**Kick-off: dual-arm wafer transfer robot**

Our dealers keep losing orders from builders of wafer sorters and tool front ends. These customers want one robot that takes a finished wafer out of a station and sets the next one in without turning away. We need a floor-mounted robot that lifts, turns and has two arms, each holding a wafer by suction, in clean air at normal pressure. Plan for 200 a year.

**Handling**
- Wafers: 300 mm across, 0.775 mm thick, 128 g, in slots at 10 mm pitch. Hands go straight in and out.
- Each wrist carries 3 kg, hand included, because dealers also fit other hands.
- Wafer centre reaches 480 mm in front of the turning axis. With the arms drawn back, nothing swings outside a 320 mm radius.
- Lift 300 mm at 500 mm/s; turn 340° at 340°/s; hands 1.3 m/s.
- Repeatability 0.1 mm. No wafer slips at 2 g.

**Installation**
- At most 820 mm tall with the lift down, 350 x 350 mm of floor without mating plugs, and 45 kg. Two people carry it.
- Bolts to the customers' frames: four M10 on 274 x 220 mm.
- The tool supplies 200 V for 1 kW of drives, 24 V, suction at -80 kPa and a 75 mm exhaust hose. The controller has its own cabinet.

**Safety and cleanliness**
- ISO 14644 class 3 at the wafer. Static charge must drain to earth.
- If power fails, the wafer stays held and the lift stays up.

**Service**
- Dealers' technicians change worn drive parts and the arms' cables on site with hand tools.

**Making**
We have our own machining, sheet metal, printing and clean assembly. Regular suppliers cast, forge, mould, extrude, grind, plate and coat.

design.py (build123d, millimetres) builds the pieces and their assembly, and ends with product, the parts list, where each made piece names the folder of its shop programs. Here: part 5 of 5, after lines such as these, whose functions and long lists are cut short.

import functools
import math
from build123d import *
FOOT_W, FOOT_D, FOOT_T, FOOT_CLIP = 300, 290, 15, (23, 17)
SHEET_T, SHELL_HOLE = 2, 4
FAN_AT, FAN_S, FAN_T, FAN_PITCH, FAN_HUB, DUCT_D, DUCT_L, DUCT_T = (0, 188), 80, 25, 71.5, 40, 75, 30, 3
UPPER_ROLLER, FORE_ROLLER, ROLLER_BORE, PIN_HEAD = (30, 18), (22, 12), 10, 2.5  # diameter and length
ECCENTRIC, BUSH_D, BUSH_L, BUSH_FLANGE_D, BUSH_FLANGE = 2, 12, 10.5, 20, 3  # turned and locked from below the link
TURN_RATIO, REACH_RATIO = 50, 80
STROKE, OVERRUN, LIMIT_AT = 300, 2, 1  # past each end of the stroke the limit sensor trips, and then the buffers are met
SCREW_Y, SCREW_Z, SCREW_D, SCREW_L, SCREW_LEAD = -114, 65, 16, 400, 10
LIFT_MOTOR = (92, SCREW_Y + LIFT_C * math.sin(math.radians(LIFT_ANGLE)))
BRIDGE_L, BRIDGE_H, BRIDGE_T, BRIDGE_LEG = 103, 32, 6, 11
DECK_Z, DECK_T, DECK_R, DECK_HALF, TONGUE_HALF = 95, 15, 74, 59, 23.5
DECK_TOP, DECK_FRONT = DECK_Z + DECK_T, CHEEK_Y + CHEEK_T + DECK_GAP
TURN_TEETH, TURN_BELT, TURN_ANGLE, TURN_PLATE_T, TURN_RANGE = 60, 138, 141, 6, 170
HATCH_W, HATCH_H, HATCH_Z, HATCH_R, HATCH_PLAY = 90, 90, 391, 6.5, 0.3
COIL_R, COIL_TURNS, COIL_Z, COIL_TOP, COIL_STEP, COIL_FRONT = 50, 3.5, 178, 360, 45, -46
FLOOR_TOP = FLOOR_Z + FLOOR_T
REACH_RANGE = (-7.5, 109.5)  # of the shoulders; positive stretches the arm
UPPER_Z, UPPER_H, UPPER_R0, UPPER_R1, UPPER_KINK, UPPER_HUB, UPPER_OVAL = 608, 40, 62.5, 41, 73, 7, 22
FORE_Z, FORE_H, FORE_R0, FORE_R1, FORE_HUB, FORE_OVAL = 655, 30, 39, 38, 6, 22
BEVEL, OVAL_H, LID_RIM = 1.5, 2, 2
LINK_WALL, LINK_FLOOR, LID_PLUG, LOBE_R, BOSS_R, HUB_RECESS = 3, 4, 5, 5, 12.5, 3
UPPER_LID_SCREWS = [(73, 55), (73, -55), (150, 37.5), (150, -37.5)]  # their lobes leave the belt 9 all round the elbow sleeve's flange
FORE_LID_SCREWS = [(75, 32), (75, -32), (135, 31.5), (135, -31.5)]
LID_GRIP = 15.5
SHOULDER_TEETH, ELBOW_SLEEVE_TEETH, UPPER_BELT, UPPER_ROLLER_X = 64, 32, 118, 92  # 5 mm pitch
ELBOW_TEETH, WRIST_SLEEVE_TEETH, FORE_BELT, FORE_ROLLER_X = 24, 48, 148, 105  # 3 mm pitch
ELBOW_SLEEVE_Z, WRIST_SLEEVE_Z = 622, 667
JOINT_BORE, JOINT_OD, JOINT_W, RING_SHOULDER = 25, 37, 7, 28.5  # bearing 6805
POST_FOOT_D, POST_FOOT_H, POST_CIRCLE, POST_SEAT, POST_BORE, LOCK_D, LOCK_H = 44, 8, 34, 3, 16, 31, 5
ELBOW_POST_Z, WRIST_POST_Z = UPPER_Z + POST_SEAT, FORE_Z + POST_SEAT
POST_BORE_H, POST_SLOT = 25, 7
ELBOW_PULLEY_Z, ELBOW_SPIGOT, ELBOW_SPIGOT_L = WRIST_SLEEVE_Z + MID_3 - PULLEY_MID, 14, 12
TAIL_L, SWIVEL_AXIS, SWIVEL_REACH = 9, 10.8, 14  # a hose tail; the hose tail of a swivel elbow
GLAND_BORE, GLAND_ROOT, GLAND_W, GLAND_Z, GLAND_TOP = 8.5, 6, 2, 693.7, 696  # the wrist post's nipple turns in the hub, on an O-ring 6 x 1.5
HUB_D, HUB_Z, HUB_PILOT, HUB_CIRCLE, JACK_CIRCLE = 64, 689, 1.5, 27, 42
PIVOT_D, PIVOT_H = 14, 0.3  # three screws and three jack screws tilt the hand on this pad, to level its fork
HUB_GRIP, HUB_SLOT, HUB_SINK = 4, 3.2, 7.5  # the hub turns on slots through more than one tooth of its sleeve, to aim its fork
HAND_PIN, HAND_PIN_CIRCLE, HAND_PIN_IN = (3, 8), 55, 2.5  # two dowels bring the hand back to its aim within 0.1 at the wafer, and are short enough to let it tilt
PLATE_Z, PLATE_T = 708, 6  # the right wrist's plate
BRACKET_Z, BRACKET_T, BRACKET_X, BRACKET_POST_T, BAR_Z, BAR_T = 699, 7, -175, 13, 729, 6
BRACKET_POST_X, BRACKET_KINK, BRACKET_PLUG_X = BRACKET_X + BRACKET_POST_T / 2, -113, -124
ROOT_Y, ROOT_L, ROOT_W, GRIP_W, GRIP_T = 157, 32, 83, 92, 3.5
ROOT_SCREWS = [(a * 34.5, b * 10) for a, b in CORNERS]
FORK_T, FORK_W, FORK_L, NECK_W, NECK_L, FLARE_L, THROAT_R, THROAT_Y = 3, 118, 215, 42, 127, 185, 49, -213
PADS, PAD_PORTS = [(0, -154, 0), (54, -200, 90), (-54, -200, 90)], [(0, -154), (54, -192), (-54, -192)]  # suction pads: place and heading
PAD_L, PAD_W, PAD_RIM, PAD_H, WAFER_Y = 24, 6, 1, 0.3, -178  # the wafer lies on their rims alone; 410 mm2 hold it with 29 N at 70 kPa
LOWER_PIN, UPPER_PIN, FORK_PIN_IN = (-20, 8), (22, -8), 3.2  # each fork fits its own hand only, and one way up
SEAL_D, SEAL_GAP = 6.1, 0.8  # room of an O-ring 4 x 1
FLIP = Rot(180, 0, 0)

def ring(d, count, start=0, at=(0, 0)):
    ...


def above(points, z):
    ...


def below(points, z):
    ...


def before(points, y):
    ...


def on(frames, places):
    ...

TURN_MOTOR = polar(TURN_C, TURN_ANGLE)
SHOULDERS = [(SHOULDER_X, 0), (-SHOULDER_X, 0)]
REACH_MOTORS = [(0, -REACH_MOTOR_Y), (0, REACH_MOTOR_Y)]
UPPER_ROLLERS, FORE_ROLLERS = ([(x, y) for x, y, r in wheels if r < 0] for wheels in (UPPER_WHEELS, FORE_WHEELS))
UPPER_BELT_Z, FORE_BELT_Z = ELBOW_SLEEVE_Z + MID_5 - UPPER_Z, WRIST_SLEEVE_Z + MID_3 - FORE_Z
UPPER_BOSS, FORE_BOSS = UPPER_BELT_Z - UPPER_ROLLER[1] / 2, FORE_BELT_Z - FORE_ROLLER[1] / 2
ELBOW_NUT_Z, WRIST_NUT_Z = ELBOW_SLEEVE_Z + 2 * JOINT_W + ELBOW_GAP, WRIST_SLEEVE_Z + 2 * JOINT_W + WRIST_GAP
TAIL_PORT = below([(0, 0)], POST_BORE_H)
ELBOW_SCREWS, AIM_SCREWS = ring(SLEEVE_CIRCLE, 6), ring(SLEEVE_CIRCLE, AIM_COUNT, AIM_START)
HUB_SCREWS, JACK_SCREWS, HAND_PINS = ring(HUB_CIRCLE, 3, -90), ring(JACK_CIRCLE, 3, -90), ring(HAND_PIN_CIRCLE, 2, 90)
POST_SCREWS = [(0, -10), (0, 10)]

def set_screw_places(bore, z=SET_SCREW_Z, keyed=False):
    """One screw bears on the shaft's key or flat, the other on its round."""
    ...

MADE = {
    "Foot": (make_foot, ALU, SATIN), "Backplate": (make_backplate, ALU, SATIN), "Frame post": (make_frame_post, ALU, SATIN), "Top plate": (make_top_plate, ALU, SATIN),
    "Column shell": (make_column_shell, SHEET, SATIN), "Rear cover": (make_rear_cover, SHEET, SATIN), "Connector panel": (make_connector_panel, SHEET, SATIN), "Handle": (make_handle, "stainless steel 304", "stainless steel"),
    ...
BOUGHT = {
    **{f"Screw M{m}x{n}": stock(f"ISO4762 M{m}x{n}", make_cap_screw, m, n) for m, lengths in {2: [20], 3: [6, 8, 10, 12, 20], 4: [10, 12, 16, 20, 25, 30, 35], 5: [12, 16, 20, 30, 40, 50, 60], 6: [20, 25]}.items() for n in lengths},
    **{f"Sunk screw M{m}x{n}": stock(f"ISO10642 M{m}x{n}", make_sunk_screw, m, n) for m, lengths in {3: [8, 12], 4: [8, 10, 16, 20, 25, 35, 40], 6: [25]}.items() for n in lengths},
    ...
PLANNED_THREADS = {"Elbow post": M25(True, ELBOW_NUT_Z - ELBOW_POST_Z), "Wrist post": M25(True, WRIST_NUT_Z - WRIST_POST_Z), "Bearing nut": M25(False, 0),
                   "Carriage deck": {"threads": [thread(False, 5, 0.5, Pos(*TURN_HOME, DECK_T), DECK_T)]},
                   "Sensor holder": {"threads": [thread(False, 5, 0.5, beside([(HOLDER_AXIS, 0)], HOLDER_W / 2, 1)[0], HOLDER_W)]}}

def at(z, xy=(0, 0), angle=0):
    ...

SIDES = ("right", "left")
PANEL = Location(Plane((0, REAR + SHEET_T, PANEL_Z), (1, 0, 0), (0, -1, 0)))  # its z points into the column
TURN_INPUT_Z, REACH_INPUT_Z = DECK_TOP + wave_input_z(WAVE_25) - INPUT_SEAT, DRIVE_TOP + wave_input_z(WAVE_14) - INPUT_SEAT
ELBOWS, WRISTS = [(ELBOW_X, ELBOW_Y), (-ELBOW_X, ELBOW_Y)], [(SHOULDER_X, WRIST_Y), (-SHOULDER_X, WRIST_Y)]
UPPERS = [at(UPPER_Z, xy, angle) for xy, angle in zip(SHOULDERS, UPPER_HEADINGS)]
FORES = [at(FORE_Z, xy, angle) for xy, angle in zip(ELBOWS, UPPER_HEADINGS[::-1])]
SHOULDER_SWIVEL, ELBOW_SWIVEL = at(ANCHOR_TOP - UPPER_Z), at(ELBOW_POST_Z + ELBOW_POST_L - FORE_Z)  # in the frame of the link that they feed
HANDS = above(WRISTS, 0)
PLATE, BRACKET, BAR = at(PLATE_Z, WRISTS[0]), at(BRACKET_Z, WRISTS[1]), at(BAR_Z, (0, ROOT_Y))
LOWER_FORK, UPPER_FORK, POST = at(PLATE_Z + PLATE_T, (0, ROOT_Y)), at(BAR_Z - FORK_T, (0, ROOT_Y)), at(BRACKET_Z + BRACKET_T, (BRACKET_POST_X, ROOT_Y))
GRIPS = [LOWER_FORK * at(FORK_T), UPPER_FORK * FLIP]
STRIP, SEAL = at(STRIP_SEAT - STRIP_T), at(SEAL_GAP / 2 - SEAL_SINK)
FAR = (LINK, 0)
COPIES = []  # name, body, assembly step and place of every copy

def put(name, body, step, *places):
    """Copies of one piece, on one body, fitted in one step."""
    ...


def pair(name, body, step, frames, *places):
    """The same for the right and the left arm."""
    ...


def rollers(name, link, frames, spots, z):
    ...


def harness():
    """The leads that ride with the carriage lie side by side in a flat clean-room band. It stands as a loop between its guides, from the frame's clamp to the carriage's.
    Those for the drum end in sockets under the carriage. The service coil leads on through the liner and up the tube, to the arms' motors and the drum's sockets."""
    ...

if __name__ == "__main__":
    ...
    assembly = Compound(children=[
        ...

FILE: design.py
        *pair("Bearing nut", "upper link", "elbow nut", above(ELBOWS, ELBOW_NUT_Z)),  # Bearing nut
        *pair("Upper belt", "upper link", "upper belt", UPPERS, at(UPPER_BELT_Z)),  # Upper belt
        *pair("Long roller core", "upper link", "upper link rollers", UPPERS, *above(UPPER_ROLLERS, UPPER_BOSS)),  # Long roller core
        *rollers("Long roller", "upper link", UPPERS, UPPER_ROLLERS, UPPER_BOSS),  # Long roller
        *pair("Long roller pin", "upper link", "upper link pins", UPPERS, *above(UPPER_ROLLERS, UPPER_BOSS + UPPER_ROLLER[1])),  # Long roller pin
        *pair("Eccentric bush", "upper link", "upper link bushes", UPPERS, *on(Pos(ECCENTRIC, 0), above(UPPER_ROLLERS, 0))),  # Eccentric bush
        *pair("Sunk screw M4x25", "upper link", "upper link roller screws", UPPERS, *below(UPPER_ROLLERS, 0)),  # Sunk screw M4x25
        *pair("Upper lid", "upper link", "upper link lid", UPPERS, at(UPPER_H - LID_RIM)),  # Upper lid
        *pair("Screw M3x20", "upper link", "upper link lid screws", UPPERS, *below(UPPER_LID_SCREWS, UPPER_H - LID_RIM - LID_PLUG - LID_GRIP)),  # Screw M3x20
        *pair("Elbow pulley", "upper link", "elbow pulley", UPPERS, at(ELBOW_PULLEY_Z - UPPER_Z, FAR)),  # Elbow pulley
        *pair("Set screw", "upper link", "elbow pulley screws", UPPERS, *on(at(ELBOW_PULLEY_Z - UPPER_Z, FAR), set_screw_places(ELBOW_SPIGOT))),  # Set screw
        *pair("Swivel stud", "upper link", "elbow swivel", FORES, ELBOW_SWIVEL),  # Swivel stud
        *pair("Swivel elbow", "forearm", "elbow swivel", FORES, ELBOW_SWIVEL),  # Swivel elbow

        *pair("Forearm", "forearm", "forearm", FORES),  # Forearm
        *pair("Screw M3x12", "forearm", "forearm screws", FORES, *above(ELBOW_SCREWS, LINK_FLOOR)),  # Screw M3x12
        *pair("Wrist post", "forearm", "wrist post", FORES, at(POST_SEAT, FAR)),  # Wrist post
        *pair("Hose tail", "forearm", "wrist tail", FORES, *on(at(POST_SEAT, FAR), TAIL_PORT)),  # Hose tail
        *pair("Wrist seal", "forearm", "wrist seal", HANDS, at(GLAND_Z)),  # Wrist seal
        *pair("Sunk screw M4x10", "forearm", "wrist post screws", FORES, *below(ring(POST_CIRCLE, 4, 45, FAR), 0)),  # Sunk screw M4x10
        *pair("Wrist sleeve", "hand", "wrist sleeve", HANDS, at(WRIST_SLEEVE_Z)),  # Wrist sleeve
        *pair("Joint bearing inner ring", "forearm", "lower wrist bearing", HANDS, at(WRIST_SLEEVE_Z)),  # Joint bearing inner ring
        *pair("Joint bearing outer ring", "hand", "lower wrist bearing", HANDS, at(WRIST_SLEEVE_Z)),  # Joint bearing outer ring
        *pair("Joint bearing inner ring", "forearm", "upper wrist bearing", HANDS, at(WRIST_NUT_Z - JOINT_W)),  # Joint bearing inner ring
        *pair("Joint bearing outer ring", "hand", "upper wrist bearing", HANDS, at(WRIST_NUT_Z - JOINT_W)),  # Joint bearing outer ring
        *pair("Wrist spacer", "forearm", "wrist spacer", HANDS, at(WRIST_SLEEVE_Z + JOINT_W)),  # Wrist spacer
        *pair("Bearing nut", "forearm", "wrist nut", HANDS, at(WRIST_NUT_Z)),  # Bearing nut
        *pair("Forearm belt", "forearm", "forearm belt", FORES, at(FORE_BELT_Z)),  # Forearm belt
        *pair("Roller core", "forearm", "forearm rollers", FORES, *above(FORE_ROLLERS, FORE_BOSS)),  # Roller core
        *rollers("Roller", "forearm", FORES, FORE_ROLLERS, FORE_BOSS),  # Roller
        *pair("Roller pin", "forearm", "forearm pins", FORES, *above(FORE_ROLLERS, FORE_BOSS + FORE_ROLLER[1])),  # Roller pin
        *pair("Eccentric bush", "forearm", "forearm bushes", FORES, *on(Pos(ECCENTRIC, 0), above(FORE_ROLLERS, 0))),  # Eccentric bush
        *pair("Sunk screw M4x20", "forearm", "forearm roller screws", FORES, *below(FORE_ROLLERS, 0)),  # Sunk screw M4x20
        *pair("Forearm lid", "forearm", "forearm lid", FORES, at(FORE_H - LID_RIM)),  # Forearm lid
        *pair("Screw M3x20", "forearm", "forearm lid screws", FORES, *below(FORE_LID_SCREWS, FORE_H - LID_RIM - LID_PLUG - LID_GRIP)),  # Screw M3x20

        *put("Right hub", "right hand", "right hub", HANDS[0] * at(HUB_Z)),  # Right hub
        *put("Left hub", "left hand", "left hub", HANDS[1] * at(HUB_Z)),  # Left hub
        *pair("Washer M3", "hand", "hub washers", HANDS, *above(AIM_SCREWS, HUB_Z + HUB_PILOT + HUB_GRIP)),  # Washer M3
        *pair("Screw M3x10", "hand", "hub screws", HANDS, *above(AIM_SCREWS, HUB_Z + HUB_PILOT + HUB_GRIP + 0.5)),  # Screw M3x10
        *pair("Hand pin", "hand", "hand pins", [PLATE, BRACKET], *above(HAND_PINS, HAND_PIN_IN - HAND_PIN[1])),  # Hand pin
        *pair("O-ring", "hand", "hub seal", [PLATE, BRACKET], SEAL),  # O-ring
        *put("Wrist plate", "right hand", "wrist plate", PLATE),  # Wrist plate
        *put("Plate strip", "right hand", "plate strip", PLATE * STRIP),  # Plate strip
        *put("Bracket foot", "left hand", "bracket foot", BRACKET),  # Bracket foot
        *put("Bracket strip", "left hand", "bracket strip", BRACKET * STRIP),  # Bracket strip
        *put("Port plug", "left hand", "port plug", *before([(BRACKET_PLUG_X, BRACKET_Z + BRACKET_T / 2)], ROOT_Y - ROOT_L / 2)),  # Port plug
        *pair("Sunk screw M4x16", "hand", "wrist screws", [PLATE * at(PLATE_T), BRACKET * at(BRACKET_T)], *above(HUB_SCREWS, 0)),  # Sunk screw M4x16
        *pair("Jack screw", "hand", "jack screws", [PLATE, BRACKET], *above(JACK_SCREWS, 6 - PIVOT_H)),  # Jack screw
        *put("Bracket post", "left hand", "bracket post", POST),  # Bracket post
        *put("O-ring", "left hand", "lower post seal", POST * at(SEAL_GAP / 2)),  # O-ring
        *put("O-ring", "left hand", "upper post seal", BAR * Pos(BRACKET_POST_X, 0) * SEAL),  # O-ring
        *put("Bracket bar", "left hand", "bracket bar", BAR),  # Bracket bar
        *put("Bar strip", "left hand", "bar strip", BAR * STRIP),  # Bar strip
        *put("Sunk screw M4x35", "left hand", "bracket screws", *on(BAR * Pos(BRACKET_POST_X, 0), above(POST_SCREWS, BAR_T))),  # Sunk screw M4x35
        *pair("O-ring", "hand", "fork seal", [LOWER_FORK, BAR], SEAL),  # O-ring
        *pair("Fork pin", "hand", "fork pin", [LOWER_FORK * at(-FORK_PIN_IN, LOWER_PIN), BAR * at(FORK_PIN_IN, UPPER_PIN) * FLIP]),  # Fork pin
        *put("Lower fork", "right hand", "right fork", LOWER_FORK),  # Lower fork
        *put("Lower fork strip", "right hand", "right fork strip", LOWER_FORK * STRIP),  # Lower fork strip
        *put("Upper fork", "left hand", "left fork", UPPER_FORK),  # Upper fork
        *put("Upper fork strip", "left hand", "left fork strip", UPPER_FORK * STRIP),  # Upper fork strip
        *pair("Fork clamp", "hand", "fork clamp", GRIPS),  # Fork clamp
        *pair("Sunk screw M3x12", "hand", "fork screws", GRIPS, *above(ROOT_SCREWS, GRIP_T)),  # Sunk screw M3x12
    ])

    UP, DOWN, REARWARD = [0, 0, 1], [0, 0, -1], [0, 1, 0]

    def named(step, piece=None):
        return [name for name, _, key, _ in COPIES if key == step and piece in (None, name.rpartition("-")[0])]

    def one(step, piece=None):
        return named(step, piece)[0]

    def first(step):
        return [{"put": named(step)}]

    def fit(step, way=UP, travel=60):
        return [{"put": named(step), "from": way, "travel": travel}]

    def along_axis(*steps, travel=70, sense=1):
        """Screws, nuts and washers come along their own axes."""
        ways = {}
        for step in steps:
            for name, _, key, place in COPIES:
                if key == step:
                    ways.setdefault((step, *(round(sense * v, 5) for v in Plane(place).z_dir)), []).append(name)
        return [{"put": names, "from": way, "travel": travel} for (_, *way), names in ways.items()]

    def group(name, steps, way=UP, travel=100):
        return [{"group": name, "steps": steps}, {"put": [f"@{name}"], "from": way, "travel": travel}]

    def by_way(names, *moves):
        """One after the other, by straight moves that are listed from their places outward."""
        return [{"put": [name], "path": list(moves)} for name in names]

    def looped(step):
        """An endless belt is laid over its pulleys while its motor or rollers are slack; "threaded" is the nearest word"""
        return [{"put": named(step), "in_place": "threaded"}]

    def earth_point(washer, lugs, screw):
        way = list(Plane(next(place for _, _, key, place in COPIES if key == washer)).z_dir)
        return [{"put": [name], "from": way, "travel": 20} for name in named(washer) + named(lugs) + named(screw)]

    def round_the_tube(step):
        """Each screw comes in at the rear and goes round with the tube, which is turned to bring its hole to the opening."""
        steps = []
        for name, _, key, place in COPIES:
            if key == step:
                way = Plane(place).z_dir * 12
                x, y, _ = place.position + way
                lane = math.copysign(100, x)
                steps.append({"put": [name], "path": [list(way), [0, 0, 80], [lane - x, 0, 0], [0, 90 - y, 0], [-lane, 0, 0], [0, 120, 0]]})
        return steps

    def joint_order(side, link, joint):
        """A link with the post, sleeve and bearings of the joint at its far end."""
        s = lambda step: f"{side} {step}"
        return (first(s(link)) + group(s(f"{joint} post unit"), first(s(f"{joint} post")) + along_axis(s(f"{joint} tail"))) + along_axis(s(f"{joint} post screws"))
                + group(s(f"{joint} sleeve unit"), first(s(f"{joint} sleeve")) + fit(s(f"lower {joint} bearing"), DOWN) + fit(s(f"{joint} spacer")) + fit(s(f"upper {joint} bearing"))) + fit(s(f"{joint} nut")))

    def closing_order(side, link, belt, joint):
        s = lambda step: f"{side} {step}"
        return (looped(s(belt)) + fit(s(f"{link} rollers")) + fit(s(f"{link} pins")) + fit(s(f"{link} bushes"), DOWN, 20)
                + along_axis(s(f"{link} roller screws"), travel=30) + fit(s(f"{joint} swivel")) + fit(s(f"{link} lid")) + along_axis(s(f"{link} lid screws"), travel=40))

    def drive_order(side):
        s = lambda step: f"{side} {step}"
        motor = first(s("motor plate")) + fit(s("motor"), DOWN) + along_axis(s("motor screws"), travel=100) + fit(s("motor pulley")) + along_axis(s("motor pulley screws"))
        return fit(s("vee")) + along_axis(s("vee screws")) + group(s("motor unit"), motor, travel=120)

    def reducer_order(side):
        s = lambda step: f"{side} {step}"
        return fit(s("reducer")) + along_axis(s("reducer screws")) + fit(s("input pulley"), DOWN) + along_axis(s("input pulley screws"))

    def tension_order(side):
        """Before its post is in, the belt slips in from the side; the motor is drawn back and screwed down through the deck."""
        return looped(f"{side} reach belt") + along_axis(f"{side} plate washers", f"{side} plate screws")

    def shoulder_order(side):
        s = lambda step: f"{side} {step}"
        post = (first(s("shoulder post")) + fit(s("shoulder bearing"), DOWN, 90) + along_axis(s("shoulder tail")) + fit(s("pulley dowel")) + fit(s("shoulder pulley")) + along_axis(s("shoulder pulley screws")))
        return (group(s("upper link unit"), joint_order(side, "upper link", "elbow") + fit(s("home pin"), DOWN) + fit(s("stop pads"), DOWN)) + along_axis(s("upper link screws"))
                + group(s("shoulder post unit"), post, travel=140) + fit(s("vee cap"), [1 if side == "right" else -1, 0, 0]) + along_axis(s("vee cap screws")))

    def arm_order(side):
        s = lambda step: f"{side} {step}"
        return (closing_order(side, "upper link", "upper belt", "shoulder") + fit(s("elbow pulley")) + along_axis(s("elbow pulley screws"), travel=20)
                + group(s("forearm unit"), joint_order(side, "forearm", "wrist")) + along_axis(s("forearm screws")) + closing_order(side, "forearm", "forearm belt", "elbow")
                + fit(s("wrist seal")) + group(s("hub unit"), first(s("hub")) + fit(s("hand pins"))) + along_axis(s("hub washers"), s("hub screws")) + fit(s("hub seal")))

    def fork_order(side):
        return first(f"{side} fork") + fit(f"{side} fork strip", DOWN)

    carriage_order = (
        first("deck") + fit("turn reducer") + along_axis("turn reducer screws") + fit("turn pulley", DOWN) + along_axis("turn pulley screws")
        + fit("dog") + fit("dog buffers") + fit("stop") + along_axis("stop screws") + fit("turn sensor") + along_axis("turn sensor nut")
        + group("turn motor unit", first("turn plate") + fit("turn motor") + along_axis("turn motor screws", travel=110) + along_axis("turn motor key", travel=10) + fit("turn motor pulley", DOWN) + along_axis("turn motor pulley screws"), DOWN, 150)
        + looped("turn belt") + along_axis("turn plate washers", "turn plate screws") + earth_point("deck earth washer", "deck lugs", "deck earth screw")
        + fit("moving clamp back", [0, -1, 0]) + fit("moving clamp front", [0, -1, 0]) + along_axis("moving clamp screws") + fit("liner spacers", DOWN) + fit("liner plate", DOWN) + along_axis("liner plate screws")
        + fit("carriage rack top", DOWN) + fit("carriage sockets", DOWN) + fit("carriage rack bottom", DOWN) + along_axis("carriage rack screws")
        + fit("ball screw", DOWN, 400) + along_axis("ball nut screws", travel=90) + fit("thrust block", DOWN) + fit("upper thrust bearing", DOWN) + fit("lower thrust bearing", DOWN)
        + along_axis("thrust nut") + fit("retainer", DOWN) + along_axis("retainer screws") + along_axis("screw key", travel=10) + fit("screw pulley", DOWN) + along_axis("screw pulley screws")
        + fit("steady bearing") + fit("circlip") + fit("steady block"))
    lift_motor_order = first("lift motor") + along_axis("lift motor key", travel=10) + fit("lift motor pulley", DOWN) + along_axis("lift motor pulley screws")
    coil_order = first("liner") + fit("coil foot") + along_axis("coil foot screws") + fit("lower jaw", [1, 0, 0]) + along_axis("lower jaw screws", "lower jaw nuts", travel=30)
    tube_order = (first("tube") + fit("saddle", travel=200) + along_axis("saddle nuts", "saddle screws", travel=50) + by_way(named("hatch bars"), [0, -20, 0], [0, 0, 200]) + along_axis("hatch bar screws", travel=20))
    # With the drum in place, the coil's upper end is clamped and plugged in through the hatch.
    hatch_order = (by_way(named("upper jaw"), [30, 0, 0], [0, 0, HATCH_Z - COIL_TOP], [0, 150, 0]) + by_way(named("upper jaw nuts")[:1], [20, 0, 0], [0, 0, HATCH_Z - COIL_TOP], [0, 150, 0])
                   + by_way(named("upper jaw nuts")[1:], [20, 0, 0], [0, 150, 0]) + by_way(named("reach plugs"), [0, 0, -30], [-15, 0, 0], [0, 200, 0]) + by_way(named("drum plugs"), [0, 0, -10], [-30, 0, 0], [0, 200, 0])
                   + fit("hatch", REARWARD, 100) + along_axis("hatch screws", travel=20))
    drum_order = (
        first("drum floor") + fit("tube head", DOWN) + along_axis("drum floor screws") + fit("hanger", DOWN) + earth_point("drum earth washer", "drum lug", "hanger screws") + drive_order("right") + drive_order("left")
        + fit("drum rack back", [-1, 0, 0]) + fit("drum sockets", [-1, 0, 0]) + fit("drum rack front", [-1, 0, 0]) + along_axis("drum rack screws", "drum rack nuts") + fit("pillars")
        + group("reducer deck", first("drive deck") + fit("stop pins") + reducer_order("right") + reducer_order("left") + fit("home sensors") + fit("home sensor nuts")) + along_axis("pillar screws")
        + tension_order("right") + tension_order("left") + fit("cap spacers") + fit("drum cap") + along_axis("cap screws") + shoulder_order("right") + shoulder_order("left")
        + fit("drum wall", DOWN, 240) + along_axis("wall screws", travel=20) + group("tube unit", tube_order, DOWN, 160) + along_axis("upper tube screws", travel=15))
    panel_order = (
        first("panel") + fit("standoffs", REARWARD) + along_axis("sockets", "socket nuts", "earth stud", "earth washer", "earth nut", "earth lug", "strap lug", "lug nut") + fit("fan", [0, -1, 0]) + fit("duct flange", REARWARD)
        + along_axis("fan screws", "fan nuts") + fit("board", [0, -1, 0]) + along_axis("board screws"))
    order = (
        first("foot") + fit("dowels") + fit("backplate") + along_axis("backplate screws") + fit("rails", REARWARD) + along_axis("rail screws") + fit("blocks", travel=480)
        + group("cheek units", first("cheeks") + along_axis("lower buffers"), REARWARD) + along_axis("cheek screws")
        + group("sensor units", first("holders") + along_axis("lift sensors", "lift sensor nuts"), REARWARD) + along_axis("holder screws") + fit("guides", REARWARD) + along_axis("guide screws")
        + group("manifold unit", first("manifold") + along_axis("manifold fittings") + fit("valves") + along_axis("valve screws")) + along_axis("manifold screws")
        + group("carriage unit", carriage_order, REARWARD, 320) + along_axis("support screws") + along_axis("deck screws", travel=30)
        + group("tube floor unit", first("tube floor") + fit("turn home pin", DOWN)) + along_axis("tube floor screws")
        + group("coil unit", coil_order, travel=110) + along_axis("liner set screw") + along_axis("carriage plugs", travel=15) + earth_point("coil earth washer", "coil lug", "coil earth screw")
        + fit("fixed clamp back", REARWARD) + fit("fixed clamp front", REARWARD) + along_axis("fixed clamp screws", "fixed clamp nut")
        + looped("lift belt") + fit("bridge", [1, 0, 0], 100) + group("lift motor unit", lift_motor_order) + along_axis("lift motor screws", travel=150)
        + along_axis("bridge washers", "bridge screws") + earth_point("foot earth washer", "foot lugs", "foot earth screw")
        + fit("posts") + along_axis("post screws") + group("shell unit", first("shell") + along_axis("shell stud", sense=-1), travel=520) + along_axis("shell screws") + earth_point("shell washer", "shell lug", "shell nut")
        + group("top unit", first("top plate") + along_axis("upper buffers")) + along_axis("top screws") + fit("handles") + along_axis("handle screws")
        + group("drum unit", drum_order, travel=440) + round_the_tube("lower tube screws") + hatch_order + arm_order("right") + arm_order("left")
        + group("bracket foot unit", first("bracket foot") + fit("bracket strip", DOWN) + along_axis("port plug")) + along_axis("left wrist screws", "left jack screws")
        + group("wrist plate unit", first("wrist plate") + fit("plate strip", DOWN) + fit("right fork pin")) + along_axis("right wrist screws", "right jack screws") + fit("right fork seal")
        + group("lower fork unit", fork_order("right")) + fit("right fork clamp") + along_axis("right fork screws")
        + group("post unit", first("bracket post") + fit("lower post seal", DOWN) + fit("upper post seal"))
        + group("bar unit", first("bracket bar") + fit("bar strip", DOWN) + fit("left fork pin", DOWN) + group("upper fork unit", fork_order("left") + fit("left fork seal"), DOWN) + fit("left fork clamp", DOWN) + along_axis("left fork screws"))
        + along_axis("bracket screws") + group("panel unit", panel_order, REARWARD) + along_axis("panel screws") + fit("cover", REARWARD) + along_axis("cover washers", "cover screws"))

    def hinge(name, parent, body, xy, z, sense=1, **more):
        return {"name": name, "type": "hinge", "on": parent, "moves": body, "at": [*xy, z], "axis": [0, 0, sense], **more}

    def arm_joints(side, k):
        sense, (back, out) = (-1, 1)[k], REACH_RANGE
        joints = [
            hinge(f"{side} shoulder", "drum", f"{side} upper link", SHOULDERS[k], UPPER_Z, sense, range=[back, out]),
            hinge(f"{side} elbow", f"{side} upper link", f"{side} forearm", ELBOWS[k], FORE_Z, sense),
            hinge(f"{side} wrist", f"{side} forearm", f"{side} hand", WRISTS[k], HUB_Z, sense),
            hinge(f"{side} input", "drum", f"{side} input", SHOULDERS[k], REACH_INPUT_Z, sense),
            hinge(f"{side} rotor", "drum", f"{side} rotor", REACH_MOTORS[k], FLOOR_TOP, sense)]
        for link, frame, spots, z in (("upper link", UPPERS[k], UPPER_ROLLERS, UPPER_BELT_Z), ("forearm", FORES[k], FORE_ROLLERS, FORE_BELT_Z)):
            for n, spot in enumerate(spots, 1):
                x, y, height = (frame * at(z, spot)).position
                joints.append(hinge(f"{side} {link} roller {n}", f"{side} {link}", f"{side} {link} roller {n}", (x, y), height))
        return joints

    def arm_couples(side):
        s = lambda step: f"{side} {step}"
        return [
            {"follows": s("input"), "drive": s("shoulder"), "ratio": -REACH_RATIO, "between": [one(s("reducer"), "Reach reducer input"), one(s("reducer"), "Reach reducer output")], "unit": True},
            {"follows": s("rotor"), "drive": s("input"), "between": [one(s("motor pulley")), one(s("input pulley"))], "belt": one(s("reach belt"))},
            # The driving pulleys of these two stand still on the link before, and the belts roll round them; hence the signs
            {"follows": s("elbow"), "drive": s("shoulder"), "ratio": -SHOULDER_TEETH / ELBOW_SLEEVE_TEETH, "between": [one(s("elbow sleeve")), one(s("shoulder pulley"))], "belt": one(s("upper belt"))},
            {"follows": s("wrist"), "drive": s("elbow"), "ratio": -ELBOW_TEETH / WRIST_SLEEVE_TEETH, "between": [one(s("wrist sleeve")), one(s("elbow pulley"))], "belt": one(s("forearm belt"))}]

    wafers = [(blade, list((frame * at(FORK_T + PAD_H, (0, WAFER_Y))).position)) for blade, frame in (("Lower fork-1", LOWER_FORK), ("Upper fork-1", UPPER_FORK))]
    bodies = {}
    for name, body, _, _ in COPIES:
        bodies.setdefault(body, []).append(name)

    product = {
        "name": "Dual-arm wafer transfer robot",
        "yearly": 200,
        "pieces": {
            **{name: {"folder": name.lower().replace(" ", "_"), "material": material, "finish": finish, **PLANNED_THREADS.get(name, {})} for name, (_, material, finish) in MADE.items()},
            **{name: entry for name, (_, entry) in BOUGHT.items()}},
        "bodies": bodies,
        "joins": [
            *[[pin, "Foot-1", "press"] for pin in named("dowels")],
            *[[standoff, "Connector panel-1", "press"] for standoff in named("standoffs")],
            ["Shell stud-1", "Column shell-1", "press"], [one("turn home pin"), "Tube floor-1", "press"], *[[pin, "Drive deck-1", "press"] for pin in named("stop pins")],
            *[[one(f"{side} home pin"), one(f"{side} upper link"), "press"] for side in SIDES],
            *[[pad, one(f"{side} upper link"), "glue"] for side in SIDES for pad in named(f"{side} stop pads")],
            *[[piece, one(f"{side} shoulder post"), "press"] for side in SIDES for piece in (one(f"{side} shoulder bearing", "Shoulder bearing inner ring"), one(f"{side} pulley dowel"))],
            *[[one(f"{side} shoulder post"), one(f"{side} vee cap"), "clamp"] for side in SIDES],
            [one("right fork pin"), "Wrist plate-1", "press"], [one("left fork pin"), "Bracket bar-1", "press"],
            *[[pin, one(f"{side} hub"), "press"] for side in SIDES for pin in named(f"{side} hand pins")],
            *[[one(f"{side} {level} {joint} bearing", "Joint bearing outer ring"), one(f"{side} {joint} sleeve"), "press"] for side in SIDES for level in ("lower", "upper") for joint in ("elbow", "wrist")],
            ["Port plug-1", "Bracket foot-1", "glue"],  # thread sealant
            *[[f"{a} strip-1", f"{b}-1", "glue"] for a, b in (("Lower fork", "Lower fork"), ("Upper fork", "Upper fork"), ("Plate", "Wrist plate"), ("Bracket", "Bracket foot"), ("Bar", "Bracket bar"))],
        ],
        "joints": [
            {"name": "lift", "type": "slide", "on": "frame", "moves": "carriage", "at": [0, SCREW_Y, DECK_Z], "axis": UP, "range": [-OVERRUN, STROKE + OVERRUN]},  # from buffer to buffer; it works from 0 to STROKE
            hinge("lift screw", "frame", "lift screw", (0, SCREW_Y), SCREW_Z), hinge("lift rotor", "frame", "lift rotor", LIFT_MOTOR, FOOT_T + BRIDGE_H),
            hinge("turn", "carriage", "drum", (0, 0), DECK_TOP, range=[-TURN_RANGE, TURN_RANGE]),
            hinge("turn input", "carriage", "turn input", (0, 0), TURN_INPUT_Z), hinge("turn rotor", "carriage", "turn rotor", TURN_MOTOR, DECK_Z),
            *arm_joints("right", 0), *arm_joints("left", 1),
            {"name": "fan", "type": "hinge", "on": "frame", "moves": "fan", "at": list((PANEL * at(SHEET_T, FAN_AT)).position), "axis": REARWARD}],
        # The padded stops of the turn and the shoulders lie 2 and 3 degrees outside the controller's ranges.
        "stops": [{"joint": "lift", "at": -OVERRUN, "between": [one("lower buffers"), "Foot-1"]}, {"joint": "lift", "at": STROKE + OVERRUN, "between": ["Cheek-1", one("upper buffers")]}],
        "couples": [
            {"follows": "lift screw", "drive": "lift", "ratio": -360 / SCREW_LEAD, "between": ["Ball screw-1", "Ball nut-1"], "unit": True},
            {"follows": "lift rotor", "drive": "lift screw", "between": ["Lift motor pulley-1", "Screw pulley-1"], "belt": "Lift belt-1"},
            {"follows": "turn input", "drive": "turn", "ratio": -TURN_RATIO, "between": ["Turn reducer input-1", "Turn reducer output-1"], "unit": True},
            {"follows": "turn rotor", "drive": "turn input", "between": ["Turn motor pulley-1", "Turn pulley-1"], "belt": "Turn belt-1"},
            *arm_couples("right"), *arm_couples("left")],
        # The lift gives what its motor does. The turn's motor spends up to 0.8 N m on the reducer's seals and grease; its driver limits the peak. The shoulders' drivers are limited to the reducers' torques.
        "drives": [
            {"joint": "lift", "by": named("lift motor"), "rated": 680, "peak": 2000, "speed": 500, "brake": True},
            {"joint": "turn", "by": named("turn motor"), "rated": 22, "peak": 65, "speed": 340},
            *[{"joint": f"{side} shoulder", "by": named(f"{side} motor"), "rated": 7.8, "peak": 23, "speed": 225} for side in SIDES]],
        # The rated 3 kg at each wrist stand for a hand with its load; these forks each carry one 300 wafer.
        "tools": [*[{"on": plate, "at": [*xy, z], "payload_kg": 3} for plate, xy, z in (("Wrist plate-1", WRISTS[0], PLATE_Z + PLATE_T), ("Bracket foot-1", WRISTS[1], BRACKET_Z + BRACKET_T))],
                  *[{"on": blade, "at": middle, "payload_kg": 0.13} for blade, middle in wafers]],
        # Supply. The controller stands in a cabinet of its own, with the servo drivers, their breaker and their overload trips. The stop button and the door
        # switch of the enclosure, which keeps hands from the arms and from under the drum, drop a safety relay, which cuts the drivers' power and both poles of the brake's supply.
        # 200 V, three phases, one driver, socket and cable a motor, each with earth and the motor's encoder: lift and turn 2.6 A (8.5 peak) each, each arm 0.9 A (2.8).
        # 24 V, 0.3 A, from the safety relay through two pins of the signal socket to the lift's brake alone, by way of a switch on the board that the lift driver's brake output works through a third pin.
        # The driver releases the brake only while its motor holds the load, and drops it at an alarm, at servo-off and through a reset. A Zener clamp lets it close in 0.02 s, in which the lift sinks 0.7.
        # 24 V, 0.5 A, through the signal socket to the junction board, fused at 2 A. The board's two switches drive the valves (0.04 A each) on the controller's
        # commands; it feeds the fan (0.25 A), five position sensors and two vacuum sensors, and passes their signals back. The valves are open without current, so a wafer stays held.
        # Earth runs from all four motor sockets to the panel's stud, the foot, the shell, the carriage and, with the coil, the drum; the bare faces of the arms carry it on to the forks.
        "cables": harness(),
        # Screws, set screws and nuts on all that moves go in with thread locker. Cables and tubes are fed through the belts and bores as each joint is built
        "order": order,
        "show": [
            {"move": {"turn": 60, "lift": 160}, "seconds": 1.1}, {"move": {"right shoulder": 105}, "seconds": 0.7}, {"move": {"lift": 168}, "seconds": 0.25}, {"move": {"right shoulder": 0}, "seconds": 0.7},
            {"move": {"left shoulder": 105, "lift": 155}, "seconds": 0.7}, {"move": {"lift": 147}, "seconds": 0.25}, {"move": {"left shoulder": 0}, "seconds": 0.7},
            {"move": {"turn": -110, "lift": 290}, "seconds": 1}, {"move": {"turn": 0, "lift": 0}, "seconds": 1.2}],
        "stands": False,
        "mounted": ["Foot-1"],
        "spec": {
            "grams": 35000,
            "size": [None, None, BAR_Z + BAR_T],
            "volts": 200,
            "watts": 1000,
            "loads": [*[{"on": handle, "newtons": 390, "way": UP} for handle in named("handles")],  # the whole robot on one handle
                      *[{"on": blade, "newtons": 2, "way": DOWN, "at": middle} for blade, middle in wafers]],  # a wafer, lifted at 0.5 g
            # Suction, 0.8 bar below the air outside, from each fork's middle pad to the hose tail in its wrist post; tubes, swivels, filter and valve follow
            "flows": [{"of": "air", "bar": 0.8, "in": list((blade * at(FORK_T - 1, PAD_PORTS[0])).position), "out": [*wrist, WRIST_POST_Z + POST_BORE_H - TAIL_L + 1], "bore": 0.8}
                      for blade, wrist in zip((LOWER_FORK, UPPER_FORK), WRISTS)]},
    }
